We supply prosthetic workshops with leg components. They ask us for a mechanical polycentric knee joint for users amputated through the knee, whose long thigh leaves little room below the socket.

1. **User and strength.** 100 kg user, tested to ISO 10328. Heel loading: 1,330 N cyclic and 2,240 N proof, 52 mm ahead of the knee and 50 mm to its side. Forefoot loading: 1,200 N and 2,013 N, 72 mm ahead and 35 mm aside.
2. **Standing.** Weight straight down through the socket must keep the knee straight, without a lock.
3. **Walking.** The shin must swing forward by itself. The workshop must be able to adjust the swing from outside with simple tools.
4. **Sitting.** At least 100° of bend, and the knee must stay bent. At 90°, nothing may reach more than 35 mm beyond the socket's underside.
5. **Size.** At most 70 mm wide, and 150 mm from the lower end to the socket's underside.
6. **Mass.** At most 1.25 kg.
7. **Lower connection.** It fits the usual four-screw receiver: a male pyramid 16 mm across its wide end, flanks at 14°, on a dome of 25 mm radius.
8. **Upper connection.** It is laminated into the socket. The socket's rotation must be adjustable by 5° each way afterwards.
9. **Environment.** Daily wear, with sweat, dust and splashes.
10. **Volume and cost.** 1,500 a year, at a works cost of €250 or less.
11. **Maker.** A small precision metal shop. Tooling for the whole product may cost €25,000, and one fitter assembles and sets every knee.

## Design

## What the forefoot load does to a straight knee

I measure the load offsets from the upper front pivot. The forefoot case governs the rear links and stops: 1,200 N × 72 mm = 86 N m there, against 69 N m for the heel case. The heel case has the larger side moment, 1,330 N × 50 mm = 67 N m, which loads one front link hardest. The proof forces are about 1.7 times the cyclic ones.

The load tries to push the knee past straight, so the stops matter as much as the pivots.

## Where the knee should turn

The stump fills the socket to its floor, so within 70 mm of width no real pivot can lie higher than that. A high centre of turning gives the hip better control, so the centre must be a virtual one.

| Layout | Result |
|---|---|
| Two geared pivots | The centre lies at the tooth contact, below the socket |
| Four-bar, both link pairs in the same planes | The links cross at 90° of bend and collide |
| Four-bar, rear links between the front links | The links pass each other, and the centre lies inside the socket |

I choose the third. The front links are 87 mm long and lean back 11°. The rear links are 82 mm long and lean forward 6.5°. Their lines cross 195 mm above the pyramid's end, about 62 mm above the socket's underside.

The crossing lies 7.6 mm behind the shin's axis and 3.1 mm behind the coupling's, so weight on either line presses the knee onto its stops. Moving it further back would steady the knee more, but would make it harder to bend at push-off.

## Keeping the thigh short

The upper pivots are only 24.3 mm apart, and the socket's clamp screw passes between them. At 90° the screw's head is the foremost point, 31 mm beyond the socket's underside. It then faces forward, where a key can reach it.

## Links, axles and stops in walking

- **Rear links:** 1,200 N × 72 mm / 23.6 mm = 3.66 kN, or 1.8 kN each. They are 3 mm hard stainless plate, 11 mm wide.
- **Front links:** about 2.3 kN each along the link. The side offset adds 42 N m / 47 mm = 0.9 kN to one of them, or 3.2 kN in all. The heel case puts only 2.05 kN along each, but its side offset adds 67 N m / 47 mm = 1.4 kN, so I size for 3.5 kN. The stop also bends each link by 58 N m × 71 / 87 = 47 N m, and the two stresses together have still to be worked out.
- **Stops:** the load acts 87 mm ahead of the crossing, which gives 104 N m. The front links turn 0.90 times as fast as the thigh, so they carry 116 N m. At 15.9 mm from the lower pivot this is 7.3 kN, or 3.6 kN a stop if shared evenly.
- **Lower front axle:** in the forefoot case, link and stop forces together reach 4.4 kN at one end. At the bush's middle, 4.4 kN × 8.1 mm / 84 mm³ = 420 MPa, so this axle is hardened to 48 HRC. The notch of its inner thread isn't in that sum and must be added.

A rubber stop would be quieter. At 5 MPa it would need over 700 mm², and the link's edge offers about 110 mm². Glass-filled nylon sees 33 MPa, and 56 MPa at proof load. That it bears this when damp and unevenly loaded isn't shown; if it creeps in the test, the stops and the links' edges must both be wider. The stops come in 0.05 mm grades, so the fitter can make both links touch together.

## Damping and returning the shin

A hydraulic damper would suit changing walking speeds better, but it takes too much of the €250. I use friction in the rear pivots, which need bearings anyway.

Each rear axle runs in two split acetal bushings in 15° conical seats. A screw in the axle's end pushes a cross pin, ring and disc spring, which wedge the bushing onto the journal. The screws turn from outside with a 3 mm key. I estimate 0.45 N m a pivot at 110 N, adjustable from nothing to about 1 N m.

A 5 N/mm spring stands between the rear links. Compressed 16 mm, it pushes with 80 N at an effective lever of 19.4 mm, for about 1.55 N m at the knee. Its knob adds up to 5 mm of preload, which raises this to about 2.0 N m.

Near straight, the knee feels about three times one pivot's friction: 3 × 0.45 = 1.35 N m. By this estimate the spring still closes the knee, though the front pivots' friction isn't counted. Above about 0.5 N m a pivot it needs more preload, and above about 0.7 N m even full preload no longer closes the knee, so the fitter has to stay below that.

The spring shortens until about 80° of bend. Beyond that it pushes towards bending, which should help to keep the knee folded in sitting.

## A socket that can be turned

The forefoot load acts 84 mm ahead of the coupling's axis and 35 mm aside, so 91 mm from it. That puts 1,200 N × 91 mm = 109 N m on the coupling. An M8 screw at 35 N m gives roughly 25 kN over 560 mm² of deck, or 45 MPa on average. In walking, I expect the joint only just to stay shut. The proof load's 183 N m would open it, so the larger seat and the screw must be worked out for that too.

A square tenon fixes the core in the upper body. Two set screws bear on the core's flat, one to each side. They set the socket's rotation and then hold it both ways.

## What is cast and what is cut from bar

The lower body would need a steel block of about 1.8 kg for a piece of under 0.3 kg. At 1,500 a year, wax dies for five sculpted pieces are the better use of the tooling money. The small pieces are turned or milled and need no moulds.

| Piece | Material | Process |
|---|---|---|
| Lower and upper body, front links, coupling core | Stainless 420, 32 HRC | Investment cast and milled; pivot seats and stop edges ground after hardening |
| Anchor | Stainless 304 | Investment cast, milled, drilled |
| Rear links | Stainless spring steel 301 | Laser cut, holes milled |
| Front and rear axles | Stainless 420 | Turned, hardened, ground |
| Friction rings and screws, cone nuts, rod end | Stainless 303 | Turned |
| Slotted bushings, plastic guide, foot clevis | Acetal | Turned |
| Extension stops | PA6-GF30 | Milled |
| Assist bearing, knob | Aluminium 6061-T6 | Turned, anodised |
| Guide tube | Brass C360 | Turned |
| Assist spring | Spring steel | Coiled, ground, peened |

Casting asks for blended roots, with machining stock only on the working faces. The front link is symmetrical end for end, so one die serves both sides.

Bushes, washers, disc springs, pins and the remaining screws are bought. The 0.2 mm end play at each front pivot accepts stock thrust washers without sorting. There are no cables or hoses.

## Building and setting it

1. Press the front bushes and stops into the bodies.
2. Fit the slotted bushings, lock pins, rear axles and friction stacks.
3. Fit the spring assembly into the lower body.
4. Clamp the anchor to the upper body.
5. Join the bodies with the rear links and cone nuts, then fit the friction screws.
6. Fit the front axles and washers, press on the front links and screw them down.
7. Set friction and preload, and check that both stops touch together.

Daily adjustment needs no dismantling. A stop can be changed with the front links in place, since they stand clear of it when the knee is bent.

## Check against the brief

| Target | Verdict |
|---|---|
| ISO 10328, cyclic and proof | Missed until the coupling has its larger seat: it only just stays shut at 25 kN, so it can open in walking when 35 N m gives less; all else is to be tested |
| Straight under vertical weight | Met: centre 3.1 mm behind the coupling's axis and 7.6 mm behind the shin's |
| Shin returns by itself | To be tested; about 1.55 N m against 1.35 N m of friction |
| Swing adjustable from outside | Met: four hex screws and a hand-turned knob |
| At least 100° of bend | To be tested with the larger coupling seat and the sleeve; 110° with the bare anchor, and laminate behind its tongue takes a few degrees |
| Stays bent | To be tested with the sleeve on; spring past centre from about 80° |
| 35 mm beyond the socket at 90° | Met by the bare knee: 31 mm, which leaves the sleeve 4 mm |
| 70 mm wide | Met without the sleeve: 63 mm, so it may take 3.5 mm a side |
| 150 mm to the socket | Met: 133.5 mm |
| 1.25 kg | To be weighed; estimate 1.0 to 1.1 kg |
| Pyramid connection | Met: 16 mm, 14°, 25 mm dome |
| Laminated, ±5° of rotation | Met: with the clamp screw slack, the set screws turn the anchor round the core; 5° takes 7 mm × tan 5° = 0.6 mm of their travel |
| Sweat, dust, splashes | To be tested; bodies and links are stainless, but the linkage is unsealed and the springs are not stainless; the disc springs, only blackened, must be changed for stainless ones |
| 1,500 a year | Not shown; the processes suit the number, but machine hours have to be worked out |
| €250 works cost | Not costed; friction damping, castings and stock parts serve it, but piece prices and fitting time must be added up |
| €25,000 tooling | Not costed; five wax dies and no moulds serve it; dies and fixtures need quotes |
| One fitter | To be tested; stock washers save sorting, but stops and slip washers are still picked, and a working year leaves roughly an hour a knee |

The weak spots come from my own trade-offs and stay open:

- The coupling has little reserve against opening in walking. If it opens, its one screw can tire and break under the user, so deck and anchor hub need a larger seat before release, worked out for the lowest clamping force that 35 N m may give; this adds mass and may cost some bend.
- The lower body's stop cups and the rim beside its rear boss are highly stressed. I estimate 350 to 375 MPa in walking, so they lead the fatigue test. Their margin as cast has to be calculated first, and the walls thickened if it is too small.
- The hard stops don't cushion the end of the swing; friction has to slow it. If walking trials show too hard a knock, a buffer must be added, which the model lacks.
- The closing links can trap fingers. Before release, a soft, removable sleeve must cover the gaps within the 70 mm of width and the 35 mm at 90°, and its drag on the swing and its resistance to sitting have to be tried.

The model still has the smaller coupling seat and the blackened disc springs, and lacks the sleeve.

design.py (build123d, millimetres) builds the pieces and their assembly, and ends with product, the parts list, where each made piece names the folder of its shop programs. Its other words: bodies: what moves as one, the first standing still; joins: how the copies of a body hold; joints: a tree, each at 0 in the pose drawn; holds_by: the pair that keeps a setting, or hand, or load; flexible: thin and springy; stops: copies that meet at the end of a range; loops: pins that close a linkage; springs: their two ends; order: each copy with the way it comes from, and how far; show: about six seconds of the product at work; stands: false if it is held, hung or bolted down; mounted: what a wall, door or bench holds; part_of: the larger machine; carries: the load of its use; yearly: how many are made in a year; spec: the ratings, loads, sizes and flows of such a product; tools: tool points with their payload. Part 1 of 2:

FILE: design.py
"""Four-bar prosthetic knee for knee disarticulation. X runs along the pivots, -Y is the front."""

from math import acos, cos, degrees, radians, sin, sqrt, tan

from build123d import *


# Linkage. Places in the side view are (y, z), from the end of the pyramid.
# In extension the links' lines cross 7.6 behind the shin's axis and 3.1 behind the coupling's, so weight on either holds the knee on its stops.
FRONT_LENGTH, FRONT_LEAN = 87, 11
REAR_LENGTH, REAR_LEAN = 82, 6.5
FLEXION, SWING = 110, 60  # in sitting and in walking
D = Vector(-24, 32.5)  # lower front pivot
C = Vector(26, 33.5)  # lower rear pivot
A = D + Vector(0, FRONT_LENGTH).rotate(Axis.Z, -FRONT_LEAN)  # upper front pivot
B = C + Vector(0, REAR_LENGTH).rotate(Axis.Z, REAR_LEAN)  # upper rear pivot
E = Vector(7.5, 99)  # head of the extension assist
F = Vector(6, 21)  # its foot

# Pivots
BORE, LEAD_IN = 12, 0.4  # front bores of the bodies
AXLE, AXLE_PLAY = 10, 0.04
FRONT_INNER = 21.5  # half the width between the front links
REAR_FACE, REAR_INNER = 8.5, 13.5  # half widths: over the rear bosses, and between the rear links
WEB_HALF, RING_ROOM_R = 9, 11.4  # the webs that carry the rear bosses, and the room beside these

# Front pivots. The axles' ends are pressed through the links, and the screws clamp the links to their shoulders.
BUSH_LENGTH, BUSH_GRIP = 10, 0.05
THRUST_D, THRUST_BORE, THRUST_T = 20, 10.2, 1
END_PLAY = 0.2  # room for the scatter of two stock washers; the sprung cones of the rear pivots centre the bodies
SEAT_D, SEAT_LENGTH, SEAT_GRIP, SEAT_LEAD, SEAT_ROOT = 8.5, 4, 0.03, 0.3, 0.25
FRONT_THREAD, FRONT_SCREW, FRONT_TAPPED, FRONT_DRILLED = 6, 10, 11, 15
FLANGE_D, FLANGE_H, BUTTON_D, BUTTON_H = 13.6, 1.2, 10, 3.3  # head of ISO 7380-2 M6

# Rear pivots. Cone nuts, at 4 N m with thread locker, clamp the keyed links on the axles' shoulders, and stay shut when the friction is set.
# The screw in each end of an axle pushes a cross pin, and with it the ring, the disc spring and the slotted bushing, which its cone closes on the axle.
# The cone is too steep to lock in swing, and holds by friction under the 1.8 kN of toe-off, at 23 MPa.
CONE_D, CONE_SLOPE, WAIST_D = 16, 15, 11.8  # seats of the slotted bushings, and the bore between them
BUSHING_TIP, BUSHING_SLIT, BUSHING_LEAD = 0.5, 1.5, 0.3  # its small end, from the knee's middle; the slit is empty, and closes by 0.8 over the bushing's life
LOCK_PIN_D, LOCK_PIN_BORE, LOCK_PIN_LENGTH, LOCK_PIN_X, LOCK_PIN_TIP = 2, 1.2, 5, 5.5, 6.2  # keeps the bushing from turning
NOTCH_WIDTH, NOTCH_FLOOR = 2.2, 6  # that pin's groove in the bushing's back, opposite the slit
SLIP_D, SLIP_T = 15, 0.5  # washer between disc spring and bushing
DISC_D, DISC_BORE, DISC_T, DISC_FREE = 20, 10.2, 0.5, 1.15  # DIN 2093 C20
DISC_FITTED = 0.95  # 110 N once the bushing has closed, for 0.45 N m a pivot; the screws set it from nothing to 1 N m
TAKE_UP = 0.4  # the screw's head meets the axle before the disc is flat; this takes up 0.1 of wear on the bushing's wall
RING_D, RING_T = 20, 3
RING_BORE, RING_GAP = 10.1, 0.2  # it slides on the journal, and backs off until the disc is free
CROSS_PIN_D, CROSS_PIN_LENGTH, CROSS_PIN_GRIP, SLOT_WIDTH, SLOT_SPARE = 2, 18, 0.02, 2.1, 0.1  # pressed through the ring, in a slot of the axle
KEY_D, KEY_FLATS, KEY_R, KEY_ROOT, KEY_LEAD = 9, 8, 2, 0.2, 0.15  # the link pulls on its rounds and turns it by its flats
KEY_PLAY, FLATS_PLAY = 0.04, 0.1  # the rounds locate the link, the flats stand clear, and the nut's clamp leaves no backlash
NUT_PITCH, NUT_THREAD, NUT_LEAD = 0.75, 2.6, 0.45  # M9 fine on the key's end
NUT_D, NUT_TOP, NUT_H, NUT_RIM = 20, 12, 3.8, 0.8
NUT_RECESS_D, NUT_FLOOR, NUT_HOLES, NUT_HOLE_D = 10.8, 2.5, 15.5, 2  # room for the screw's head, and two holes for a pin spanner
SCREW_HEAD_D, SCREW_HEAD_H, SCREW_EDGE, SCREW_KEY = 10.5, 1, 0.3, 3
REAR_THREAD, REAR_PITCH, REAR_TAPPED, REAR_DRILLED, REAR_MOUTH = 5, 0.5, 7, 9.5, 5.4
SCREW_SOCKET, SCREW_PILOT_D, SCREW_PILOT = 2.5, 3.1, 3.2
SCREW_RELIEF_D, SCREW_RELIEF, SCREW_TIP_D, SCREW_TIP = 4.35, 1.1, 3.5, 1

# Front link
EYE_R, LINK_EDGE = 9, 1
CROWN_MID, CROWN_EYE = 10, 7.5  # thickness at mid length and at the pivots
RIDGE, BEVEL, BEVEL_DROP = 0.7, 14, 1.7  # half the ridge's width; the rear facet's slope, and its fall to the pivots
SCALLOP_R, SCALLOP_WALL, SCALLOP_FLOOR = 115, Vector(3, 5.4), 3.5
RECESS_D, RECESS_FLOOR = 14, 4.2

# Rear link
REAR_T, REAR_EYE_R, REAR_WIDTH, REAR_SKEW, REAR_BLEND = 3, 10.5, 11, 6, 4
LUG_R = 6.5
LUG_BORE = 6

# Lower body
NOSE, NOSE_R = D + Vector(0, -1), 12.3
RELIEF, RELIEF_R, RELIEF_HALF, RELIEF_TOP = D + Vector(0.8, -0.6), 11.2, 12.5, 36.5
LOWER_REAR_R, WEB, WEB_R = 11, Vector(12.5, 28), 5
WEB_ROOT = 2.5  # blends the rear boss into the stem, below and beside the rings, where the rear links pull at every step
CHEEK_OUT, PAD_D, BODY_EDGE, RELIEF_EDGE = 20, 20, 1, 0.8
CUP = Vector(-10, 46)
CUP_R, CUP_OUT = 12, 27.2
CUP_FLOOR, CUP_ROOT, HORN_GAP, HORN_ROOT = 21, 1, 4, 6  # its horns end behind the link and sweep into the cheek, at 350 MPa in walking
STEM_R, STEM_BOTTOM, SADDLE, SADDLE_R = 18.5, 16.5, 35.5, 12
CREST, CREST_R, CREST_START = NOSE + Vector(-1, -2), 13.5, 46  # the trough's floor over the front boss
TROUGH_HALF, TROUGH_R, TROUGH_SLOPE = 15.5, 5, 40
WELL_Y, WELL_R, WELL_FLOOR, WELL_CORNER = -1, 14, 18, 2.4
WELL_REAR_R = 9  # the well narrows round the assist's foot, and leaves a thick wall to each side of the rear boss
# Male pyramid and dome of modular prostheses, for a four-screw receiver; the root's radius leaves a waist of 13.4
PYRAMID, PYRAMID_LAND, PYRAMID_H, PYRAMID_FLANK, PYRAMID_R, PYRAMID_ROOT = 16, 2.5, 12, 14, 3, 3
DOME_R, DOME_RIM = 25, 17.5

# Extension stop. It meets the front link's ground rear edge with 110 mm2: 33 MPa at toe-off and 56 at proof load, which glass-filled nylon bears for good.
STOP_R, STOP_T, STOP_EDGE = 9, 6.7, 1
STOP_GRADES, STOP_STEP = range(-3, 6), 0.05  # its flat comes in grades of 0.2 degrees each, picked so that both links touch together at full extension; grade 0 is drawn
PEG_D, PEG_LENGTH, PEG_HOLE, PEG_OFFSET, PEG_GRIP = 5, 2.6, 2.7, 3, 0.1  # pressed into the cheek, off centre so that it can't turn

# Upper body
COLLAR_R, COLLAR_STEP, BARREL_R, UPPER_REAR_R = 11.5, 1.5, 10.5, 11
DECK, DECK_HEEL, DECK_HEEL_R = 130, Vector(6, 16), 6  # the deck is as wide as the anchor's hub, and stands out over the rings
BELLY, BELLY_R = 110.8, 18  # seat of the core screw, and the arch between the bosses
COUPLING_Y = 4.5
TENON, TENON_R, TENON_DEPTH, TENON_PLAY = 13, 2.5, 5, 0.05
# The screw clamps 560 mm2 of deck with 25 kN: its edge bears 100 MPa in walking and 130 at proof load, and friction alone holds 65 N m of twist.
CORE_THREAD, CORE_SCREW, CORE_HOLE, CORE_COUNTERBORE = 8, 25, 8.5, 13.5
CAP_D, CAP_H, CAP_KEY = 13, 8, 6  # head of ISO 4762 M8

# Anchor
ANCHOR_T, ANCHOR_EDGE = 3, 1
BOWL, BOWL_R = Vector(-10.5, 185.5), 52  # the curve from the prongs to the tongue
TONGUE_LEAN, TONGUE_LENGTH, TONGUE_HALF, TIP_R = 24, 86, 16.5, 7
TONGUE_HOLES, TONGUE_HOLE_D = (34.5, 68.5), 6
PLATE_HALF, PLATE_WAIST, PLATE_SHOULDER = 19.5, 8.5, -36
PRONG, PRONG_R, PRONG_SPLAY, PRONG_RISE, NOTCH_Y = Vector(21, -30), 5, 20, 4, -14
HUB_R, HEEL, HEEL_R, HUB_TAPER, HUB_H = 15.5, Vector(6, 14.5), 9.5, 6, 28  # the heel's round corners stay clear of the rear links until the tongue meets its stop
HUB_RECESS, HUB_BLEND = 28, 1.5
HUB_BORE, LEDGE = 18, 134.5
# Two set screws bear on the core's flat, one to each side: they set the socket's turn and hold it both ways.
SET_THREAD, SET_SCREW, SET_SCREW_X, SET_SCREW_Z = 5, 12, 7, 140.2

# Coupling core
CORE_D, CORE_TOP, CORE_SLOPE, CORE_FLAT, CORE_MOUTH = 24, 140.5, 16, 7.5, 10
CORE_SHELF, CORE_PLAY, CORE_GAP = 3, 0.1, 0.4

# Extension assist. Depths count down from its head, heights up from its foot pin.
TRUNNION_D, TRUNNION_FLAT, TRUNNION_FLAT_LENGTH = 13, 5.5, 16
TRUNNION_TOP, TRUNNION_PLAY, TRUNNION_END_PLAY = 3, 0.1, 0.2
# The core screw's head clears the trunnion by 2.8 in extension, and still by 0.6 if the stops fail and the links lie on the cups' horns.
DIP_FLOOR, DIP_LENGTH, DIP_R = 0.5, 18, 1
TUBE_D, TUBE_BORE, TUBE_END, TUBE_BORE_DEPTH = 10.5, 4.1, 48, 36
KNOB_THREAD, TUBE_THREAD, TUBE_PITCH = 8, 12, 1.25
STUD_D, STUD_RELIEF, VENT_D = 6, 1.5, 2
THREAD_LEAD, RELIEF_WIDTH, STUD_RELIEF_D, TUBE_RELIEF_D = 0.7, 2, 4.6, 6.3  # ends of the threads
KNOB_D, KNOB_H = 15, 1.5
SPIGOT_D, SPIGOT_LENGTH, SPIGOT_GRIP = 10.5, 7.5, 0.1
GUIDE_D, GUIDE_H, GUIDE_ROUND = 21, 18.5, 3.5
GUIDE_BORE, GUIDE_ROOF = 15.6, 2.5
# 5 N/mm, for 1.5 to 2 N m in extension. At full preload a stride takes it from 520 to 850 MPa, and it stays 8 short of solid.
SPRING_D, SPRING_WIRE, SPRING_COILS, SPRING_FREE = 15, 2, 15, 76.5
ROD_D, ROD_LENGTH, ROD_GRIP, ROD_FOOT = 4, 40, 0.03, 8.5
FOOT_D, FOOT_WIDTH, NECK_D, NECK_SLOPE = 8, 4.8, 4.5, 40  # eye of the rod end
PLATE_D, PLATE_Z, PLATE_T, PILOT_D, PILOT_H = 14.5, 6.5, 1.5, 10.6, 6  # its spring seat
PIN_D, PIN_LENGTH, PIN_GRIP, PIN_PLAY = 3, 12, 0.03, 0.1
CLEVIS_D, CLEVIS_H, CLEVIS_DEPTH, CLEVIS_GRIP, CLEVIS_SLOT, CLEVIS_FLOOR = 13, 9.5, 3, 0.1, 5, 1.7

FRONT_FACE = FRONT_INNER - THRUST_T - END_PLAY / 2  # half the width over the bodies' ground pads
REAR_OUTER = REAR_INNER + REAR_T
FRONT_AXLE_LENGTH = 2 * (FRONT_INNER + SEAT_LENGTH)
REAR_AXLE_END = REAR_OUTER + NUT_THREAD
RING_INNER = REAR_INNER - RING_GAP - RING_T
CROSS_PIN_X = RING_INNER + RING_T / 2
SLOT_ENDS = (CROSS_PIN_X - TAKE_UP - SLOT_SPARE, CROSS_PIN_X + RING_GAP)
SCREW_LENGTH = REAR_AXLE_END + TAKE_UP - CROSS_PIN_X - CROSS_PIN_D / 2
BUSHING_HEAD = RING_INNER - DISC_FITTED - SLIP_T
BUSHING_PROUD = BUSHING_HEAD - REAR_FACE
STUD_LENGTH = TRUNNION_FLAT + DIP_FLOOR
ALONG_LINK = (A - D).normalized()
BEHIND_LINK = ALONG_LINK.rotate(Axis.Z, -90)
STOP_FLAT = (CUP - D).dot(BEHIND_LINK) - EYE_R  # from the cup's centre to the front link's rear face
PEG = CUP + BEHIND_LINK * PEG_OFFSET
LUG = (E - C).rotate(Axis.Z, -90 - REAR_LEAN)  # in the rear link's own plane
SOLE = BOWL + Vector(0, -BOWL_R).rotate(Axis.Z, -PRONG_RISE)
TONGUE_ROOT = BOWL + Vector(BOWL_R, 0).rotate(Axis.Z, -TONGUE_LEAN)
TONGUE_PLANE = Plane((0, TONGUE_ROOT.X, TONGUE_ROOT.Y), x_dir=(1, 0, 0), z_dir=(0, -cos(radians(TONGUE_LEAN)), sin(radians(TONGUE_LEAN))))
CORE_NECK = LEDGE - DECK - CORE_GAP
CORE_FOOT = CORE_NECK + TENON_DEPTH
ASSIST_LENGTH = (E - F).length
PRELOAD_TRAVEL = TUBE_THREAD + RELIEF_WIDTH - KNOB_H - SPIGOT_LENGTH  # until the knob meets the tube's shoulder
SPRING_TOP = TRUNNION_FLAT + KNOB_H + GUIDE_ROOF
SPRING_FITTED = ASSIST_LENGTH - SPRING_TOP - PLATE_Z - PLATE_T
CLEVIS_PIN_Z = F.Y - WELL_FLOOR + CLEVIS_DEPTH
ON = (Align.CENTER, Align.CENTER, Align.MIN)
UNDER = (Align.CENTER, Align.CENTER, Align.MAX)


def side(place, x=0):
    """A place of the side view as a point in space."""
    return Vector(x, place.X, place.Y)


def belt_runs(*circles):
    """The straight runs of a belt round circles (centre, radius), given anticlockwise."""
    runs = []
    for (p, rp), (q, rq) in zip(circles, circles[1:] + circles[:1]):
        out = (q - p).normalized().rotate(Axis.Z, -degrees(acos((rp - rq) / (q - p).length)))
        runs.append((p + out * rp, q + out * rq))
    return runs


def belt(*circles):
    """The face inside that belt."""
    runs = belt_runs(*circles)
    with BuildSketch() as outline:
        with BuildLine():
            for (start, end), (after, _) in zip(runs, runs[1:] + runs[:1]):
                Line(start, end)
                TangentArc(end, after, tangent=end - start)
        make_face()
    return outline.sketch


def triangle_side(base, near, far):
    """The side of length near that lies clockwise of base, in a triangle whose third side is far."""
    return base.normalized().rotate(Axis.Z, -degrees(acos((near**2 + base.length**2 - far**2) / (2 * near * base.length)))) * near


def half_section(*corners):
    """The half section of a round piece, from its (radius, z) corners."""
    with BuildSketch(Plane.XZ) as section:
        with BuildLine():
            Polyline(*corners, close=True)
        make_face()
    return section.sketch


def rims(part, axis, at):
    """The edges that lie wholly in the plane square to that axis at that place."""
    index = tuple(axis.direction).index(1)
    return part.edges().filter_by(lambda e: all(abs(tuple(e @ t)[index] - at) < 1e-4 for t in (0, 0.3, 0.6, 1)))


def pivot_bore(half, bore=BORE, mouth=BORE + 2 * LEAD_IN, slope=45):
    """The room of a pivot bore along X, with a cone at each mouth."""
    depth = (mouth - bore) / 2 / tan(radians(slope))
    with BuildPart() as room:
        with BuildSketch():
            with BuildLine():
                Polyline((-half, 0), (half, 0), (half, mouth / 2), (half - depth, bore / 2), (depth - half, bore / 2), (-half, mouth / 2), close=True)
            make_face()
        revolve(axis=Axis.X)
    return room.part


def cone_radius(x):
    """The radius of a slotted bushing's seat, so far from the knee's middle."""
    return CONE_D / 2 - (REAR_FACE - x) * tan(radians(CONE_SLOPE))


def ring_room(pivot, way, corner=BODY_EDGE):
    """The room beside a rear boss, for the disc spring, the ring and a rear link's eye."""
    with BuildPart() as room:
        with Locations(outward(pivot, way * REAR_FACE)):
            Cylinder(RING_ROOM_R, 4 * FRONT_FACE, align=ON)
        fillet(rims(room, Axis.X, way * REAR_FACE), corner)
    return room.part


def lock_pins(pivot):
    """The tips of the two pins that hold a rear pivot's bushings, each with its Z to the rear."""
    return [Location(side(pivot + Vector(LOCK_PIN_TIP, 0), x), (-90, 0, 0)) for x in (-LOCK_PIN_X, LOCK_PIN_X)]


def friction_bore(pivot):
    """The room of a rear pivot: its bore, the bushings' seats and the holes of their pins."""
    with BuildPart() as room:
        with Locations(side(pivot)):
            add(pivot_bore(REAR_FACE, WAIST_D, CONE_D, CONE_SLOPE))
        with Locations(*lock_pins(pivot)):
            Cylinder(LOCK_PIN_D / 2, LOCK_PIN_LENGTH, align=ON)
    return room.part


def axle_key(play=0, flats_play=0):
    """The section of a rear axle's end, with its flats along X."""
    with BuildSketch() as key:
        Circle((KEY_D - play) / 2)
        Rectangle(2 * KEY_D, KEY_FLATS - flats_play, mode=Mode.INTERSECT)
        fillet(key.vertices().filter_by(lambda v: abs(v.Y) > 1), KEY_R)
    return key.sketch


def pyramid():
    """The male pyramid, its wide end on z = 0."""
    with BuildPart() as part:
        with BuildSketch(Plane.XY.offset(PYRAMID_LAND)) as wide:
            RectangleRounded(PYRAMID, PYRAMID, PYRAMID_R)
        extrude(amount=-PYRAMID_LAND)
        extrude(wide.sketch, amount=PYRAMID_H - PYRAMID_LAND, taper=PYRAMID_FLANK)
    return part.part


def lower_trough():
    """The room between the cheeks."""
    down = Vector(1, 0).rotate(Axis.Z, -TROUGH_SLOPE)
    start, brow = CREST + Vector(0, CREST_R).rotate(Axis.Z, CREST_START), CREST + down.rotate(Axis.Z, 90) * CREST_R
    foot, top = brow + down * ((SADDLE - brow.Y) / down.Y), CUP.Y + 2 * CUP_R
    with BuildPart() as room:
        with BuildSketch(Plane.YZ) as profile:
            with BuildLine():
                TangentArc(brow, start, tangent=-down)
                Polyline(start, (start.X - TROUGH_R - 2, start.Y + TROUGH_R + 2), (start.X - TROUGH_R - 2, top), (C.X, top), (C.X, SADDLE), foot, brow)
            make_face()
            fillet(profile.vertices().sort_by_distance(foot)[0], 2 * TROUGH_R)
        extrude(amount=TROUGH_HALF, both=True)
        floor = (rims(room, Axis.X, TROUGH_HALF) + rims(room, Axis.X, -TROUGH_HALF)).filter_by(lambda e: max((e @ 0).Z, (e @ 1).Z) < brow.Y + 1)
        fillet(floor, TROUGH_R)
    return room.part


def lower_well():
    """The room in the stem, in which the extension assist swings."""
    with BuildPart() as room:
        with BuildSketch(Plane.XY.offset(WELL_FLOOR)):
            add(belt((Vector(0, WELL_Y), WELL_R), (Vector(0, F.X), WELL_REAR_R)))
        extrude(amount=CUP.Y)
        fillet(rims(room, Axis.Z, WELL_FLOOR), WELL_CORNER)
    return room.part


def lower_relief():
    """The room under the middle of the front boss."""
    with BuildPart() as room:
        with BuildSketch(Plane.YZ):
            with Locations((RELIEF.X, RELIEF_TOP)):
                Rectangle(2 * NOSE_R, 2 * NOSE_R, align=Align.MAX)
            with Locations((0, RELIEF.Y - RELIEF_R)):
                Rectangle(-RELIEF.X, NOSE_R, align=Align.MAX)
            with Locations(RELIEF):
                Circle(RELIEF_R, mode=Mode.SUBTRACT)
        extrude(amount=RELIEF_HALF, both=True)
    return room.part


def stop_cup(way, stock=0):
    """The cup of an extension stop, open toward the link, with its horns blended into the cheek."""
    with BuildPart() as cup:
        with Locations(outward(CUP, way * (CHEEK_OUT - BODY_EDGE))):
            Cylinder(CUP_R, CUP_OUT - CHEEK_OUT + BODY_EDGE, align=ON)
        fillet(rims(cup, Axis.X, way * CUP_OUT), BODY_EDGE)
        with BuildPart(mode=Mode.SUBTRACT) as link_room:
            with Locations(outward(CUP - BEHIND_LINK * (STOP_FLAT - HORN_GAP), way * CHEEK_OUT, BEHIND_LINK)):
                Box(2 * CUP_R, 3 * CUP_R, CUP_R, align=(Align.MAX, Align.CENTER, Align.MIN))
            fillet(rims(link_room, Axis.X, way * CHEEK_OUT).sort_by(Axis.Y)[-1], HORN_ROOT)
        with BuildPart(mode=Mode.SUBTRACT) as pocket:
            with Locations(outward(CUP, way * (CUP_FLOOR + stock))):
                Cylinder(STOP_R - stock, CUP_R, align=ON)
            fillet(rims(pocket, Axis.X, way * (CUP_FLOOR + stock)), CUP_ROOT)
    return cup.part


def lower_casting(stock=0):
    """The lower body's cast shape, without the bores, and with stock in the cups."""
    pole = (0, STEM_BOTTOM + sqrt(DOME_R**2 - DOME_RIM**2) - DOME_R)
    with BuildPart() as stem:
        with BuildSketch(Plane.XZ):
            with BuildLine():
                Polyline((DOME_RIM, STEM_BOTTOM), (STEM_R, STEM_BOTTOM + BODY_EDGE), (STEM_R, CUP.Y), (0, CUP.Y), pole)
                RadiusArc(pole, (DOME_RIM, STEM_BOTTOM), -DOME_R)
            make_face()
        revolve(axis=Axis.Z)
        add(pyramid())
        fillet(stem.edges(Select.NEW), PYRAMID_ROOT)
        with BuildSketch(Plane.YZ):
            with Locations((CUP.X + CUP_R - BODY_EDGE, SADDLE)):
                RectangleRounded(4 * SADDLE_R, 4 * SADDLE_R, SADDLE_R, align=Align.MIN)
        extrude(amount=CHEEK_OUT, both=True, mode=Mode.SUBTRACT)
        add(lower_trough(), mode=Mode.SUBTRACT)
    with BuildPart() as cheeks:
        with BuildSketch(Plane.YZ):
            add(belt((NOSE, NOSE_R), (CUP, CUP_R)))
        extrude(amount=CHEEK_OUT, both=True)
        fillet(rims(cheeks, Axis.X, CHEEK_OUT) + rims(cheeks, Axis.X, -CHEEK_OUT), BODY_EDGE)
        add(lower_relief(), mode=Mode.SUBTRACT)
        fillet(cheeks.edges(Select.NEW).filter_by(lambda e: abs(Vector((e @ 0.5).Y, (e @ 0.5).Z).sub(NOSE).length - NOSE_R) < 1e-3), RELIEF_EDGE)
        add(lower_trough(), mode=Mode.SUBTRACT)
    with BuildPart() as rear_boss:
        with BuildSketch(Plane.YZ):
            add(belt((WEB, WEB_R), (C, LOWER_REAR_R)))
        extrude(amount=WEB_HALF, both=True)
        fillet(rims(rear_boss, Axis.X, WEB_HALF) + rims(rear_boss, Axis.X, -WEB_HALF), BODY_EDGE)
    with BuildPart() as part:
        add([stem.part, cheeks.part])
        add(rear_boss.part)
        fillet(part.edges(Select.NEW).filter_by(lambda e: (e @ 0.5).Z < C.Y), WEB_ROOT)
        fillet(rims(part, Axis.Z, SADDLE).filter_by(lambda e: rear_boss.part.distance_to(e @ 0.5) < 1e-3), BODY_EDGE)
        add(lower_well(), mode=Mode.SUBTRACT)
        for way in (1, -1):
            add(ring_room(C, way, WEB_ROOT), mode=Mode.SUBTRACT)
            add(stop_cup(way, stock))
            # Pad for the thrust washer
            with BuildSketch(Plane.YZ.offset(way * CHEEK_OUT)):
                with Locations(D):
                    Circle(PAD_D / 2)
            extrude(amount=way * (FRONT_FACE - CHEEK_OUT))
    return part.part


def make_lower_body():
    with BuildPart() as part:
        add(lower_casting())
        with Locations(side(D)):
            add(pivot_bore(FRONT_FACE), mode=Mode.SUBTRACT)
        add(friction_bore(C), mode=Mode.SUBTRACT)
        with Locations(outward(PEG, CUP_FLOOR), outward(PEG, -CUP_FLOOR)):
            Cylinder(PEG_D / 2, PEG_HOLE, align=UNDER, mode=Mode.SUBTRACT)
        with Locations((0, F.X, WELL_FLOOR)):
            Cylinder(CLEVIS_D / 2, CLEVIS_DEPTH, align=UNDER, mode=Mode.SUBTRACT)
    return part.part


def hub_outline(heel, radius):
    """Round about the coupling's axis, with two corners at the rear."""
    return belt((Vector(0, COUPLING_Y), HUB_R), (heel, radius), (Vector(-heel.X, heel.Y), radius))


def upper_casting(stock=0):
    """The upper body's cast shape, with stock on the collars and the deck."""
    with BuildPart() as part:
        with BuildSketch(Plane.YZ):
            with BuildLine():
                arch = A + triangle_side(B - A, BARREL_R + BELLY_R, UPPER_REAR_R + BELLY_R)
                chin, tail = A + (arch - A).normalized() * BARREL_R, B + (arch - B).normalized() * UPPER_REAR_R
                start, end = belt_runs((B, UPPER_REAR_R), (A, BARREL_R))[0]
                edge = RadiusArc(chin, tail, BELLY_R)
                TangentArc(tail, start, tangent=edge % 1)
                Line(start, end)
                TangentArc(end, chin, tangent=end - start)
            make_face()
        extrude(amount=WEB_HALF, both=True)
        # Collars of the front pivot
        with BuildSketch(Plane.XZ, mode=Mode.PRIVATE) as collar:
            with BuildLine():
                Polyline((0, WEB_HALF), (BARREL_R, WEB_HALF), (COLLAR_R, WEB_HALF + COLLAR_STEP), (COLLAR_R, FRONT_FACE - LEAD_IN), (COLLAR_R - LEAD_IN - stock, FRONT_FACE + stock), (0, FRONT_FACE + stock), close=True)
            make_face()
            fillet(collar.vertices().group_by(Axis.X)[-1].sort_by(Axis.Y)[0], BODY_EDGE)
        ring = revolve(collar.sketch, Axis.Z, mode=Mode.PRIVATE)
        with Locations(outward(A, 0), outward(A, 0) * Rot(180, 0, 0)):
            add(ring)
        # Deck
        with BuildSketch(Plane.XY.offset(A.Y)):
            add(hub_outline(DECK_HEEL, DECK_HEEL_R))
        extrude(amount=DECK + stock - A.Y)
        add([ring_room(B, way) for way in (1, -1)], mode=Mode.SUBTRACT)
    return part.part


def make_upper_body():
    with BuildPart() as part:
        add(upper_casting())
        with Locations(side(A)):
            add(pivot_bore(FRONT_FACE), mode=Mode.SUBTRACT)
        add(friction_bore(B), mode=Mode.SUBTRACT)
        # Pocket for the core's tenon, and the seat of its screw
        with BuildSketch(Plane.XY.offset(DECK)):
            with Locations((0, COUPLING_Y)):
                RectangleRounded(TENON, TENON, TENON_R)
        extrude(amount=-TENON_DEPTH, mode=Mode.SUBTRACT)
        chamfer(part.faces().filter_by(Plane.XY).sort_by(Axis.Z)[-1].inner_wires()[0].edges(), LEAD_IN)
        with Locations((0, COUPLING_Y, BELLY)):
            Cylinder(CORE_HOLE / 2, DECK - BELLY, align=ON, mode=Mode.SUBTRACT)
            Cylinder(CORE_COUNTERBORE / 2, UPPER_REAR_R, align=UNDER, mode=Mode.SUBTRACT)
    return part.part


def crown(top, drop):
    """All that lies under an arc along the front link, which falls by drop from its middle to the pivots."""
    half = FRONT_LENGTH / 2
    radius, reach = (half**2 + drop**2) / (2 * drop), half + 2 * EYE_R
    low = top - radius + sqrt(radius**2 - reach**2)
    with BuildPart() as part:
        with BuildSketch(Plane.XZ):
            with BuildLine():
                ThreePointArc((-reach, low), (0, top), (reach, low))
                Polyline((reach, low), (reach, -2 * CROWN_MID), (-reach, -2 * CROWN_MID), (-reach, low))
            make_face()
        extrude(amount=3 * EYE_R, both=True)
    return part.part


def front_link_casting(stock=0):
    """X along the link, +Y to the rear, the inner face on z = 0. Turned end for end, it serves on either side."""
    with BuildPart() as part:
        with BuildSketch(Plane.XY.offset(-stock)):
            SlotCenterToCenter(FRONT_LENGTH, 2 * EYE_R)
        extrude(amount=2 * CROWN_MID)
        add(crown(CROWN_MID, CROWN_MID - CROWN_EYE), mode=Mode.INTERSECT)
        with Locations(Location((0, RIDGE, CROWN_MID), (-BEVEL, 0, 0))):
            add(crown(0, BEVEL_DROP), mode=Mode.INTERSECT)
        # Scallop along the front edge
        lip, floor = (-RIDGE + 0.2, CROWN_MID + 0.6), (-EYE_R - 1, SCALLOP_FLOOR)
        with BuildSketch(Plane.YZ):
            with BuildLine():
                ThreePointArc(lip, (-RIDGE - SCALLOP_WALL.X, SCALLOP_WALL.Y), floor)
                Polyline(floor, (-3 * EYE_R, floor[1]), (-3 * EYE_R, lip[1]), lip)
            make_face()
        revolve(axis=Axis((0, -RIDGE - SCALLOP_R, 0), (0, 0, 1)), mode=Mode.SUBTRACT)
        fillet(part.edges().filter_by(lambda e: min((e @ 0).Z, (e @ 1).Z) > 0.1), LINK_EDGE)
    return part.part


def make_front_link():
    with BuildPart() as part:
        add(front_link_casting())
        with GridLocations(FRONT_LENGTH, 0, 2, 1):
            Cylinder(SEAT_D / 2, CROWN_MID, align=ON, mode=Mode.SUBTRACT)
            Cone(SEAT_D / 2 + SEAT_LEAD, SEAT_D / 2, SEAT_LEAD, align=ON, mode=Mode.SUBTRACT)
            with Locations((0, 0, RECESS_FLOOR)):
                Cylinder(RECESS_D / 2, CROWN_MID, align=ON, mode=Mode.SUBTRACT)
    return part.part


def rear_link_outline():
    """The lower pivot at the origin, the upper one along X, +Y to the front."""
    along, across = Vector(1, 0).rotate(Axis.Z, REAR_SKEW), Vector(0, 1).rotate(Axis.Z, REAR_SKEW)
    low, top = Vector(0, 0), Vector(REAR_LENGTH, 0)
    back, front = -REAR_EYE_R, REAR_WIDTH - REAR_EYE_R

    def blend(centre, radius, edge, out, way):
        """Where a blend leaves that edge of the bar, and where it meets the eye."""
        run = sqrt((radius + REAR_BLEND) ** 2 - (edge + out * REAR_BLEND - centre.dot(across)) ** 2)
        foot = along * (centre.dot(along) + way * run) + across * edge
        return foot, centre + (foot + across * out * REAR_BLEND - centre).normalized() * radius

    neck, under_lug, over_low = blend(top, REAR_EYE_R, back, -1, -1), blend(LUG, LUG_R, front, 1, -1), blend(low, REAR_EYE_R, front, 1, 1)
    notch = top + triangle_side(LUG - top, REAR_EYE_R + REAR_BLEND, LUG_R + REAR_BLEND)
    corners = [*neck, top + (notch - top).normalized() * REAR_EYE_R, LUG + (notch - LUG).normalized() * LUG_R, *under_lug[::-1], *over_low, across * back]
    with BuildSketch() as outline:
        with BuildLine():
            edge = Line(corners[-1], corners[0])
            for corner in corners[1:]:
                edge = Line(edge @ 1, corner) if corner is over_low[0] else TangentArc(edge @ 1, corner, tangent=edge % 1)
        make_face()
    return outline.sketch


def make_rear_link():
    with BuildPart() as part:
        extrude(rear_link_outline(), amount=REAR_T)
        with BuildSketch():
            with Locations((0, 0), (REAR_LENGTH, 0)):
                add(axle_key())
            with Locations(LUG):
                Circle(LUG_BORE / 2)
        extrude(amount=REAR_T, mode=Mode.SUBTRACT)
        chamfer([e for face in part.faces().filter_by(Plane.XY) for hole in face.inner_wires().sort_by(SortBy.LENGTH)[1:] for e in hole.edges()], KEY_LEAD)
    return part.part


def anchor_side(inner, outer, extra=0):
    """The side view of the anchor's blade, between two distances from its outer face."""
    lean = Vector(0, 1).rotate(Axis.Z, -TONGUE_LEAN)
    up, back = (way.rotate(Axis.Z, -PRONG_RISE) for way in (Vector(0, 1), Vector(1, 0)))
    toe, tip = SOLE - back * (SOLE.X - PRONG.Y + 2 * PRONG_R + extra), TONGUE_ROOT + lean * (TONGUE_LENGTH + TIP_R + extra)
    faces = [(toe + up * t, SOLE + up * t, TONGUE_ROOT + lean.rotate(Axis.Z, 90) * t, tip + lean.rotate(Axis.Z, 90) * t) for t in (inner, outer)]
    with BuildSketch(Plane.YZ) as blade:
        with BuildLine():
            for first, start, root, last in faces:
                Line(first, start)
                TangentArc(start, root, tangent=back)
                Line(root, last)
            Line(faces[0][0], faces[1][0])
            Line(faces[0][3], faces[1][3])
        make_face()
    return blade.sketch


def anchor_casting(stock=0):
    """The anchor's cast shape, with stock under the hub."""
    splay = Vector(0, -1).rotate(Axis.Z, PRONG_SPLAY)
    outer, inner = (PRONG + splay.rotate(Axis.Z, turn) * PRONG_R for turn in (90, -90))
    tip = Vector(0, TONGUE_LENGTH - TIP_R)
    with BuildPart() as blade:
        extrude(anchor_side(ANCHOR_T, 0), amount=PRONG.X + 2 * PRONG_R, both=True)
        # Plate and prongs, seen from above
        with BuildSketch(Plane.XY.offset(DECK)):
            with BuildLine():
                Polyline((0, TONGUE_LENGTH), (PLATE_HALF, TONGUE_LENGTH), (PLATE_HALF, PLATE_WAIST))
                Spline((PLATE_HALF, PLATE_WAIST), outer, tangents=((0, -1), splay))
                TangentArc(outer, inner, tangent=splay)
                Spline(inner, (0, NOTCH_Y), tangents=(-splay, (-1, 0)))
                mirror(about=Plane.YZ)
            make_face()
        extrude(amount=2 * TONGUE_LENGTH, mode=Mode.INTERSECT)
        # Tongue, seen square to its face
        with BuildSketch(TONGUE_PLANE):
            add(belt((-tip, 2 * TONGUE_HALF - TIP_R), (tip, TIP_R)))
            with Locations((0, PLATE_SHOULDER)):
                Rectangle(4 * PRONG.X, BOWL_R, align=(Align.CENTER, Align.MAX))
        extrude(amount=2 * BOWL_R, both=True, mode=Mode.INTERSECT)
        broad = blade.faces().filter_by(lambda f: abs(f.center(CenterOf.MASS).X) < 1e-3 and f.area > 300)
        fillet([e for f in broad for e in f.edges() if abs((e % 0.5).X) < 0.999 or e.geom_type != GeomType.LINE], ANCHOR_EDGE)
    with BuildPart() as hub:
        with BuildSketch(Plane.XY.offset(DECK)) as foot:
            add(hub_outline(HEEL, HEEL_R))
        extrude(amount=HUB_H, taper=-HUB_TAPER)
        if stock:
            extrude(foot.sketch, amount=-stock)
        with Locations(side(BOWL)):
            Cylinder(BOWL_R - ANCHOR_T / 2, 4 * PRONG.X, rotation=(0, 90, 0), mode=Mode.SUBTRACT)
    with BuildPart() as part:
        add(blade.part)
        add(hub.part)
        fillet(part.edges(Select.NEW), HUB_BLEND)
        with Locations((0, COUPLING_Y, LEDGE)):
            Cylinder(HUB_RECESS / 2, HUB_H, align=ON, mode=Mode.SUBTRACT)
    return part.part


def set_screws(behind):
    """On the axes of the two set screws, so far behind the coupling's axis, each with its Z to the rear."""
    return [Location((x, COUPLING_Y + behind, SET_SCREW_Z), (-90, 0, 0)) for x in (-SET_SCREW_X, SET_SCREW_X)]


def make_anchor():
    with BuildPart() as part:
        add(anchor_casting())
        with Locations((0, COUPLING_Y, DECK)):
            Cylinder(HUB_BORE / 2, LEDGE - DECK, align=ON, mode=Mode.SUBTRACT)
            Cone(HUB_BORE / 2 + LEAD_IN, HUB_BORE / 2, LEAD_IN, align=ON, mode=Mode.SUBTRACT)
        with Locations(TONGUE_PLANE), Locations(*[(0, along) for along in TONGUE_HOLES]):
            Cylinder(TONGUE_HOLE_D / 2, 4 * ANCHOR_T, mode=Mode.SUBTRACT)
        with Locations(*set_screws(0)):
            Cylinder(SET_THREAD / 2, HUB_RECESS, align=ON, mode=Mode.SUBTRACT)
    return part.part


def coupling_core_casting(stock=0):
    """The core's cast shape, with stock on all but its head. The underside of the head lies on z = 0."""
    with BuildPart() as part:
        with Locations((0, 0, -stock)):
            Cylinder(CORE_D / 2, CORE_D, align=ON)
        split(bisect_by=Plane((0, 0, CORE_TOP - LEDGE), z_dir=(0, -sin(radians(CORE_SLOPE)), cos(radians(CORE_SLOPE)))), keep=Keep.BOTTOM)
        # Flat for the set screws, and the mouth of the thread
        with Locations((0, CORE_FLAT, CORE_SHELF)):
            Box(2 * CORE_D, CORE_D, CORE_D, align=(Align.CENTER, Align.MIN, Align.MIN), mode=Mode.SUBTRACT)
        fillet(rims(part, Axis.Z, CORE_SHELF).filter_by(GeomType.LINE), LEAD_IN)
        with Locations(Location((0, 0, CORE_TOP - LEDGE), (CORE_SLOPE, 0, 0))):
            Cone(CORE_MOUTH / 4, CORE_MOUTH / 2, CORE_MOUTH / 4, align=UNDER, mode=Mode.SUBTRACT)
        Cylinder((HUB_BORE - CORE_PLAY) / 2 + stock, CORE_NECK + stock, align=UNDER)
        with BuildSketch(Plane.XY.offset(-CORE_NECK - stock)):
            RectangleRounded(TENON - TENON_PLAY + 2 * stock, TENON - TENON_PLAY + 2 * stock, TENON_R + stock)
        extrude(amount=-TENON_DEPTH)
        if stock:
            fillet(rims(part, Axis.Z, -stock).sort_by(SortBy.LENGTH)[0], stock)
    return part.part


def make_coupling_core():
    with BuildPart() as part:
        add(coupling_core_casting())
        chamfer(rims(part, Axis.Z, -CORE_NECK).sort_by(SortBy.LENGTH)[-1], LEAD_IN)
        chamfer(rims(part, Axis.Z, -CORE_FOOT), LEAD_IN)
        Cylinder(CORE_THREAD / 2, 2 * CORE_D, mode=Mode.SUBTRACT)
    return part.part


def tapped_end(thread, pitch, tapped, drilled):
    """The room of a blind tapped hole that goes down from z = 0."""
    core = (thread - pitch) / 2
    with BuildPart() as room:
        revolve(half_section((0, 0), (thread / 2, 0), (thread / 2, -tapped), (core, -tapped), (core, -drilled), (0, -drilled - core * tan(radians(20)))), Axis.Z)
    return room.part


def front_axle_profile():
    """The front axle's outside from its middle to one end, as (radius, z)."""
    half, journal, seat = FRONT_AXLE_LENGTH / 2, (AXLE - AXLE_PLAY) / 2, (SEAT_D + SEAT_GRIP) / 2
    return [(journal, 0), (journal, FRONT_INNER), (seat, FRONT_INNER), (seat, half - SEAT_LEAD), (seat - SEAT_LEAD, half)]


def make_front_axle():
    half = FRONT_AXLE_LENGTH / 2
    with BuildPart() as part:
        revolve(half_section((0, 0), *front_axle_profile(), (0, half)), Axis.Z)
        fillet(rims(part, Axis.Z, FRONT_INNER).filter_by(GeomType.CIRCLE).sort_by(SortBy.RADIUS)[0], SEAT_ROOT)
        with Locations((0, 0, half)):
            add(tapped_end(FRONT_THREAD, 1, FRONT_TAPPED, FRONT_DRILLED), mode=Mode.SUBTRACT)
        mirror(about=Plane.XY)
    return part.part


def make_rear_axle():
    """The nuts' threads run over the ends of its keys. The cross pins' slots lie along Y, where the links' pull bends it least."""
    journal, key = (AXLE - AXLE_PLAY) / 2, (KEY_D - KEY_PLAY) / 2
    with BuildPart() as part:
        with BuildSketch(Plane.XY.offset(REAR_INNER)):
            add(axle_key(KEY_PLAY, FLATS_PLAY))
        extrude(amount=REAR_AXLE_END - REAR_INNER)
        revolve(half_section((key - NUT_LEAD, REAR_AXLE_END), (journal, REAR_AXLE_END), (journal, REAR_AXLE_END - NUT_LEAD - journal + key)), Axis.Z, mode=Mode.SUBTRACT)
        Cylinder(journal, REAR_INNER, align=ON)
        fillet(rims(part, Axis.Z, REAR_INNER).filter_by(lambda e: e.length < AXLE), KEY_ROOT)
        with Locations((0, 0, REAR_AXLE_END)):
            add(tapped_end(REAR_THREAD, REAR_PITCH, REAR_TAPPED, REAR_DRILLED), mode=Mode.SUBTRACT)
            Cone(0, REAR_MOUTH / 2, REAR_MOUTH / 2, align=UNDER, mode=Mode.SUBTRACT)
        with BuildSketch(Plane.XZ):
            with Locations((0, sum(SLOT_ENDS) / 2)):
                SlotCenterToCenter(SLOT_ENDS[1] - SLOT_ENDS[0], SLOT_WIDTH, rotation=90)
        extrude(amount=AXLE, both=True, mode=Mode.SUBTRACT)
        mirror(about=Plane.XY)
    return part.part


def make_friction_ring():
    """The cross pin's hole lies along Y."""
    with BuildPart() as part:
        Cylinder(RING_D / 2, RING_T, align=ON)
        Cylinder(RING_BORE / 2, RING_T, align=ON, mode=Mode.SUBTRACT)
        with Locations((0, 0, RING_T / 2)):
            Cylinder((CROSS_PIN_D - CROSS_PIN_GRIP) / 2, 2 * RING_D, rotation=(90, 0, 0), mode=Mode.SUBTRACT)
    return part.part


def bushing_profile():
    """The slotted bushing's outside from its head to its small end; the mouth of its seat lies on z = 0."""
    return [(CONE_D / 2, BUSHING_PROUD), (CONE_D / 2, 0), (cone_radius(BUSHING_TIP), BUSHING_TIP - REAR_FACE)]


def make_slotted_bushing():
    """The lock pin's groove lies toward +X, the slit toward -X."""
    with BuildPart() as part:
        revolve(half_section(*bushing_profile(), (AXLE / 2, BUSHING_TIP - REAR_FACE), (AXLE / 2, BUSHING_PROUD - BUSHING_LEAD), (AXLE / 2 + BUSHING_LEAD, BUSHING_PROUD)), Axis.Z)
        Box(CONE_D, BUSHING_SLIT, 2 * REAR_FACE, align=(Align.MAX, Align.CENTER, Align.CENTER), mode=Mode.SUBTRACT)
        with Locations((NOTCH_FLOOR, 0, 0)):
            Box(CONE_D, NOTCH_WIDTH, 2 * REAR_FACE, align=(Align.MIN, Align.CENTER, Align.CENTER), mode=Mode.SUBTRACT)
    return part.part


def make_cone_nut():
    with BuildPart() as part:
        revolve(half_section((KEY_D / 2, 0), (NUT_D / 2, 0), (NUT_D / 2, NUT_RIM), (NUT_TOP / 2, NUT_H), (NUT_RECESS_D / 2, NUT_H), (NUT_RECESS_D / 2, NUT_FLOOR), (KEY_D / 2, NUT_FLOOR)), Axis.Z)
        with GridLocations(NUT_HOLES, 0, 2, 1):
            Cylinder(NUT_HOLE_D / 2, NUT_H, align=ON, mode=Mode.SUBTRACT)
    return part.part


def make_friction_screw():
    """The underside of its head lies on z = 0. Its dog point pushes the cross pin, and a nylon patch on its thread keeps the setting."""
    head, crest, root, tip = SCREW_HEAD_D / 2, REAR_THREAD / 2, SCREW_RELIEF_D / 2, SCREW_TIP_D / 2
    with BuildPart() as part:
        revolve(half_section(
            (0, SCREW_HEAD_H), (head - SCREW_EDGE, SCREW_HEAD_H), (head, SCREW_HEAD_H - SCREW_EDGE), (head, 0), (root, 0), (root, -SCREW_RELIEF), (crest, -SCREW_RELIEF),
            (crest, SCREW_TIP - SCREW_LENGTH + crest - root), (root, SCREW_TIP - SCREW_LENGTH), (tip, SCREW_TIP - SCREW_LENGTH), (tip, -SCREW_LENGTH), (0, -SCREW_LENGTH)), Axis.Z)
        with Locations((0, 0, SCREW_HEAD_H)):
            add(hex_socket(SCREW_KEY, SCREW_SOCKET), mode=Mode.SUBTRACT)
            Cylinder(SCREW_PILOT_D / 2, SCREW_PILOT, align=UNDER, mode=Mode.SUBTRACT)
    return part.part


def make_extension_stop():
    """Its back lies on z = 0 round the cup's centre, and its flat looks to -X."""
    with BuildPart() as part:
        with BuildSketch():
            Circle(STOP_R)
            split(bisect_by=Plane.YZ.offset(-STOP_FLAT))
        extrude(amount=STOP_T)
        fillet(rims(part, Axis.Z, STOP_T).sort_by(SortBy.LENGTH)[-1], STOP_EDGE)
        chamfer(rims(part, Axis.Z, 0).sort_by(SortBy.LENGTH)[-1], CUP_ROOT)
        with Locations((PEG_OFFSET, 0, 0)):
            Cylinder((PEG_D + PEG_GRIP) / 2, PEG_LENGTH, align=UNDER)
        chamfer(rims(part, Axis.Z, -PEG_LENGTH), SEAT_LEAD)
    return part.part


def make_assist_bearing():
    """A trunnion along X, with a flat underneath and one on top, which dips under the core screw."""
    with BuildPart() as part:
        Cylinder(TRUNNION_D / 2, 2 * (REAR_INNER - TRUNNION_END_PLAY), rotation=(0, 90, 0))
        Cylinder((LUG_BORE - TRUNNION_PLAY) / 2, 2 * (REAR_OUTER - TRUNNION_END_PLAY), rotation=(0, 90, 0))
        chamfer(rims(part, Axis.X, REAR_OUTER - TRUNNION_END_PLAY) + rims(part, Axis.X, TRUNNION_END_PLAY - REAR_OUTER), LEAD_IN)
        with Locations((0, 0, -TRUNNION_FLAT)):
            Box(TRUNNION_FLAT_LENGTH, TRUNNION_D, TRUNNION_D, align=UNDER, mode=Mode.SUBTRACT)
        with Locations((0, 0, TRUNNION_TOP)):
            Box(2 * REAR_OUTER, TRUNNION_D, TRUNNION_D, align=ON, mode=Mode.SUBTRACT)
        with BuildSketch(Plane.XZ):
            with Locations((0, DIP_FLOOR)):
                RectangleRounded(DIP_LENGTH, TRUNNION_D, DIP_R, align=(Align.CENTER, Align.MIN))
        extrude(amount=TRUNNION_D, both=True, mode=Mode.SUBTRACT)
        Cylinder(STUD_D / 2, 2 * TRUNNION_D, mode=Mode.SUBTRACT)
    return part.part


def make_guide_tube():
    """Its shoulder lies on z = 0, its stud points up."""
    r, crest, end = TUBE_D / 2, KNOB_THREAD / 2, TRUNNION_FLAT - TUBE_END
    roof = end + TUBE_BORE_DEPTH
    with BuildPart() as part:
        revolve(half_section(
            (VENT_D / 2, STUD_LENGTH), (STUD_D / 2 - THREAD_LEAD, STUD_LENGTH), (STUD_D / 2, STUD_LENGTH - THREAD_LEAD), (STUD_D / 2, STUD_RELIEF),
            (STUD_RELIEF_D / 2, STUD_RELIEF), (STUD_RELIEF_D / 2, 0), (crest - THREAD_LEAD, 0), (crest, -THREAD_LEAD), (crest, -TUBE_THREAD),
            (TUBE_RELIEF_D / 2, -TUBE_THREAD), (TUBE_RELIEF_D / 2, -TUBE_THREAD - RELIEF_WIDTH), (r, -TUBE_THREAD - RELIEF_WIDTH),
            (r, end + LEAD_IN), (r - LEAD_IN, end), (TUBE_BORE / 2 + LEAD_IN, end), (TUBE_BORE / 2, end + LEAD_IN),
            (TUBE_BORE / 2, roof), (VENT_D / 2, roof + 0.4)), Axis.Z)
    return part.part


def make_assist_knob():
    """Its top lies on z = 0. Its knurled spigot is pressed through the plastic guide's roof and centres the spring."""
    with BuildPart() as part:
        Cylinder(KNOB_D / 2, KNOB_H, align=UNDER)
        Cylinder((SPIGOT_D + SPIGOT_GRIP) / 2, KNOB_H + SPIGOT_LENGTH, align=UNDER)
        chamfer(rims(part, Axis.Z, 0) + rims(part, Axis.Z, -KNOB_H - SPIGOT_LENGTH), LEAD_IN)
        Cylinder(KNOB_THREAD / 2, KNOB_H + SPIGOT_LENGTH, align=UNDER, mode=Mode.SUBTRACT)
    return part.part


def make_plastic_guide():
    """Its top lies on z = 0, and the spring bears under its roof."""
    with BuildPart() as part:
        Cylinder(GUIDE_D / 2, GUIDE_H, align=UNDER)
        fillet(rims(part, Axis.Z, -GUIDE_H), GUIDE_ROUND)
        Cylinder(SPIGOT_D / 2, GUIDE_H, align=UNDER, mode=Mode.SUBTRACT)
        with Locations((0, 0, -GUIDE_ROOF)):
            Cylinder(GUIDE_BORE / 2, GUIDE_H, align=UNDER, mode=Mode.SUBTRACT)
        chamfer(rims(part, Axis.Z, 0), LEAD_IN)
    return part.part


def foot_neck():
    """Where the neck of the rod end leaves its eye, and where it has narrowed, as (radius, z)."""
    leave = Vector(FOOT_D / 2, 0).rotate(Axis.Z, NECK_SLOPE)
    return (leave.X, leave.Y), (NECK_D / 2, leave.Y + (leave.X - NECK_D / 2) / tan(radians(NECK_SLOPE)))


def make_rod_end():
    """Its eye lies along X, at the origin."""
    seat, top, hole = PLATE_Z + PLATE_T, PLATE_Z + PLATE_T + PILOT_H, (ROD_D - ROD_GRIP) / 2
    with BuildPart() as part:
        with BuildSketch(Plane.XZ):
            with BuildLine():
                TangentArc((0, -FOOT_D / 2), foot_neck()[0], tangent=(1, 0))
                Polyline(*foot_neck(), (NECK_D / 2, PLATE_Z), (PLATE_D / 2, PLATE_Z), (PLATE_D / 2, seat), (PILOT_D / 2, seat),
                         (PILOT_D / 2, top - LEAD_IN), (PILOT_D / 2 - LEAD_IN, top), (hole + LEAD_IN, top), (hole, top - LEAD_IN),
                         (hole, ROD_FOOT), (hole - 0.1, ROD_FOOT), (hole - 0.1, ROD_FOOT - 0.6), (0, ROD_FOOT - 1.3), (0, -FOOT_D / 2))
            make_face()
        revolve(axis=Axis.Z)
        with GridLocations(FOOT_WIDTH + FOOT_D, 0, 2, 1):
            Box(FOOT_D, FOOT_D, FOOT_D, mode=Mode.SUBTRACT)
        Cylinder((PIN_D - PIN_GRIP) / 2, FOOT_D, rotation=(0, 90, 0), mode=Mode.SUBTRACT)
    return part.part

def make_foot_clevis():
    """It stands on z = 0."""
    with BuildPart() as part:
        Cylinder((CLEVIS_D + CLEVIS_GRIP) / 2, CLEVIS_H, align=ON)
        chamfer(rims(part, Axis.Z, 0), LEAD_IN)
        with Locations((0, 0, CLEVIS_FLOOR)):
            Box(CLEVIS_SLOT, 2 * CLEVIS_D, CLEVIS_H, align=ON, mode=Mode.SUBTRACT)
        with Locations((0, 0, CLEVIS_PIN_Z)):
            Cylinder((PIN_D + PIN_PLAY) / 2, 2 * CLEVIS_D, rotation=(0, 90, 0), mode=Mode.SUBTRACT)
    return part.part


def make_assist_spring():
    """The room that its coils take, as fitted."""
    with BuildPart() as part:
        with BuildSketch():
            Circle(SPRING_D / 2)
            Circle(SPRING_D / 2 - SPRING_WIRE, mode=Mode.SUBTRACT)
        extrude(amount=SPRING_FITTED)
    return part.part


# Bought parts


def make_front_bush():
    """Wrapped plain bearing to ISO 3547, its outer end on z = 0."""
    with BuildPart() as part:
        Cylinder((BORE + BUSH_GRIP) / 2, BUSH_LENGTH, align=UNDER)
        chamfer(part.edges().filter_by(GeomType.CIRCLE), 0.3)
        Cylinder(AXLE / 2, BUSH_LENGTH, align=UNDER, mode=Mode.SUBTRACT)
    return part.part


def make_pin(d, length):
    """ISO 2338 or ISO 8734."""
    with BuildPart() as part:
        Cylinder(d / 2, length, align=ON)
        chamfer(part.edges().filter_by(GeomType.CIRCLE), 0.3)
    return part.part


def make_lock_pin():
    """Coiled spring pin to ISO 8750, as fitted."""
    with BuildPart() as part:
        Cylinder(LOCK_PIN_D / 2, LOCK_PIN_LENGTH, align=ON)
        chamfer(part.edges().filter_by(GeomType.CIRCLE), 0.15)
        Cylinder(LOCK_PIN_BORE / 2, LOCK_PIN_LENGTH, align=ON, mode=Mode.SUBTRACT)
    return part.part


def make_thrust_washer(d, thickness):
    with BuildPart() as part:
        Cylinder(d / 2, thickness, align=ON)
        Cylinder(THRUST_BORE / 2, thickness, align=ON, mode=Mode.SUBTRACT)
    return part.part


def make_disc_spring():
    """At its free height, so it stands in the slip washer by its preload."""
    with BuildPart() as part:
        revolve(half_section((DISC_BORE / 2, 0), (DISC_BORE / 2 + 0.5, 0), (DISC_D / 2, DISC_FREE - DISC_T), (DISC_D / 2, DISC_FREE), (DISC_D / 2 - 0.5, DISC_FREE), (DISC_BORE / 2, DISC_T)), Axis.Z)
    return part.part


def hex_socket(across, depth):
    """The room of a hexagon socket that goes down from z = 0."""
    with BuildPart() as room:
        with BuildSketch():
            RegularPolygon(across / 2, 6, major_radius=False)
        extrude(amount=-depth)
    return room.part


def make_flange_screw():
    with BuildPart() as part:
        with BuildSketch(Plane.XZ):
            with BuildLine():
                Polyline((2.6, BUTTON_H), (0, BUTTON_H), (0, -FRONT_SCREW), (FRONT_THREAD / 2 - 0.6, -FRONT_SCREW), (FRONT_THREAD / 2, 0.6 - FRONT_SCREW), (FRONT_THREAD / 2, 0), (FLANGE_D / 2, 0), (FLANGE_D / 2, FLANGE_H), (BUTTON_D / 2, FLANGE_H))
                RadiusArc((BUTTON_D / 2, FLANGE_H), (2.6, BUTTON_H), -6)
            make_face()
        revolve(axis=Axis.Z)
        with Locations((0, 0, BUTTON_H)):
            add(hex_socket(4, 2.4), mode=Mode.SUBTRACT)
    return part.part


def make_core_screw():
    """ISO 4762."""
    with BuildPart() as part:
        Cylinder(CAP_D / 2, CAP_H, align=ON)
        Cylinder(CORE_THREAD / 2, CORE_SCREW, align=UNDER)
        chamfer(rims(part, Axis.Z, CAP_H) + rims(part, Axis.Z, -CORE_SCREW), 0.6)
        with Locations((0, 0, CAP_H)):
            add(hex_socket(CAP_KEY, 4.4), mode=Mode.SUBTRACT)
    return part.part


def make_set_screw():
    """ISO 4026."""
    with BuildPart() as part:
        Cylinder(SET_THREAD / 2, SET_SCREW, align=UNDER)
        chamfer(rims(part, Axis.Z, -SET_SCREW), 0.55)
        add(hex_socket(2.5, 2.8), mode=Mode.SUBTRACT)
    return part.part


def outward(place, x, turn=Vector(0, 1)):
    """On the pivot at that place, at x, with the piece's Z pointing out of the knee and its X along turn."""
    return Location(Plane(side(place, x), x_dir=side(turn), z_dir=(-1 if x < 0 else 1, 0, 0)))


def on_assist(depth):
    """On the axis of the extension assist, so far below its head."""
    up = (E - F).normalized()
    return Location(Plane(side(E - up * depth), x_dir=(1, 0, 0), z_dir=side(up)))


def knee_turn(flexion):
    """How far the upper body has turned on the rear links at that flexion."""
    top = (A - B).rotate(Axis.Z, -flexion)
    rear_link = triangle_side(D - top - C, REAR_LENGTH, FRONT_LENGTH)
    return round(flexion - (B - C).get_signed_angle(rear_link), 1)


if __name__ == "__main__":
    SIDES = (-1, 1)
    front_link, rear_link, front_axle, rear_axle = make_front_link(), make_rear_link(), make_front_axle(), make_rear_axle()
    front_bush, thrust_washer, flange_screw, stop = make_front_bush(), make_thrust_washer(THRUST_D, THRUST_T), make_flange_screw(), make_extension_stop()
    bushing, disc_spring, cone_nut, friction_screw, cross_pin = make_slotted_bushing(), make_disc_spring(), make_cone_nut(), make_friction_screw(), make_pin(CROSS_PIN_D, CROSS_PIN_LENGTH)
    lock_pin, slip_washer, friction_ring, set_screw = make_lock_pin(), make_thrust_washer(SLIP_D, SLIP_T), make_friction_ring(), make_set_screw()
    assembly = Compound(children=[
        Location() * make_lower_body(),  # Lower body-1
        Location() * make_upper_body(),  # Upper body-1
        Location() * make_anchor(),  # Anchor-1
        Location((0, COUPLING_Y, LEDGE)) * make_coupling_core(),  # Coupling core-1
        Location((0, COUPLING_Y, BELLY), (180, 0, 0)) * make_core_screw(),  # Core screw-1
        *[place * set_screw for place in set_screws(CORE_FLAT + SET_SCREW)],  # Set screw
        *[outward((A + D) / 2, way * FRONT_INNER, ALONG_LINK * -way) * front_link for way in SIDES],  # Front link
        *[outward(pivot, 0) * front_axle for pivot in (D, A)],  # Front axle
        *[outward(pivot, way * FRONT_FACE) * front_bush for pivot in (D, A) for way in SIDES],  # Front bush
        *[outward(pivot, way * (FRONT_INNER - THRUST_T)) * thrust_washer for pivot in (D, A) for way in SIDES],  # Thrust washer
        *[outward(pivot, way * (FRONT_INNER + RECESS_FLOOR)) * flange_screw for pivot in (D, A) for way in SIDES],  # Link screw
        *[Location(Plane(side(C, x), x_dir=side(B - C), z_dir=(1, 0, 0))) * rear_link for x in (-REAR_OUTER, REAR_INNER)],  # Rear link
        *[outward(pivot, 0, B - C) * rear_axle for pivot in (C, B)],  # Rear axle
        *[outward(pivot, way * REAR_FACE, Vector(1, 0)) * bushing for pivot in (C, B) for way in SIDES],  # Slotted bushing
        *[place * lock_pin for pivot in (C, B) for place in lock_pins(pivot)],  # Lock pin
        *[outward(pivot, way * BUSHING_HEAD) * slip_washer for pivot in (C, B) for way in SIDES],  # Slip washer
        *[outward(pivot, way * (RING_INNER - DISC_FREE)) * disc_spring for pivot in (C, B) for way in SIDES],  # Disc spring
        *[outward(pivot, way * RING_INNER, B - C) * friction_ring for pivot in (C, B) for way in SIDES],  # Friction ring
        *[outward(pivot, way * CROSS_PIN_X, B - C) * Location((0, CROSS_PIN_LENGTH / 2, 0), (90, 0, 0)) * cross_pin for pivot in (C, B) for way in SIDES],  # Cross pin
        *[outward(pivot, way * REAR_OUTER, Vector(1, 0)) * cone_nut for pivot in (C, B) for way in SIDES],  # Cone nut
        *[outward(pivot, way * (REAR_AXLE_END + TAKE_UP)) * friction_screw for pivot in (C, B) for way in SIDES],  # Friction screw
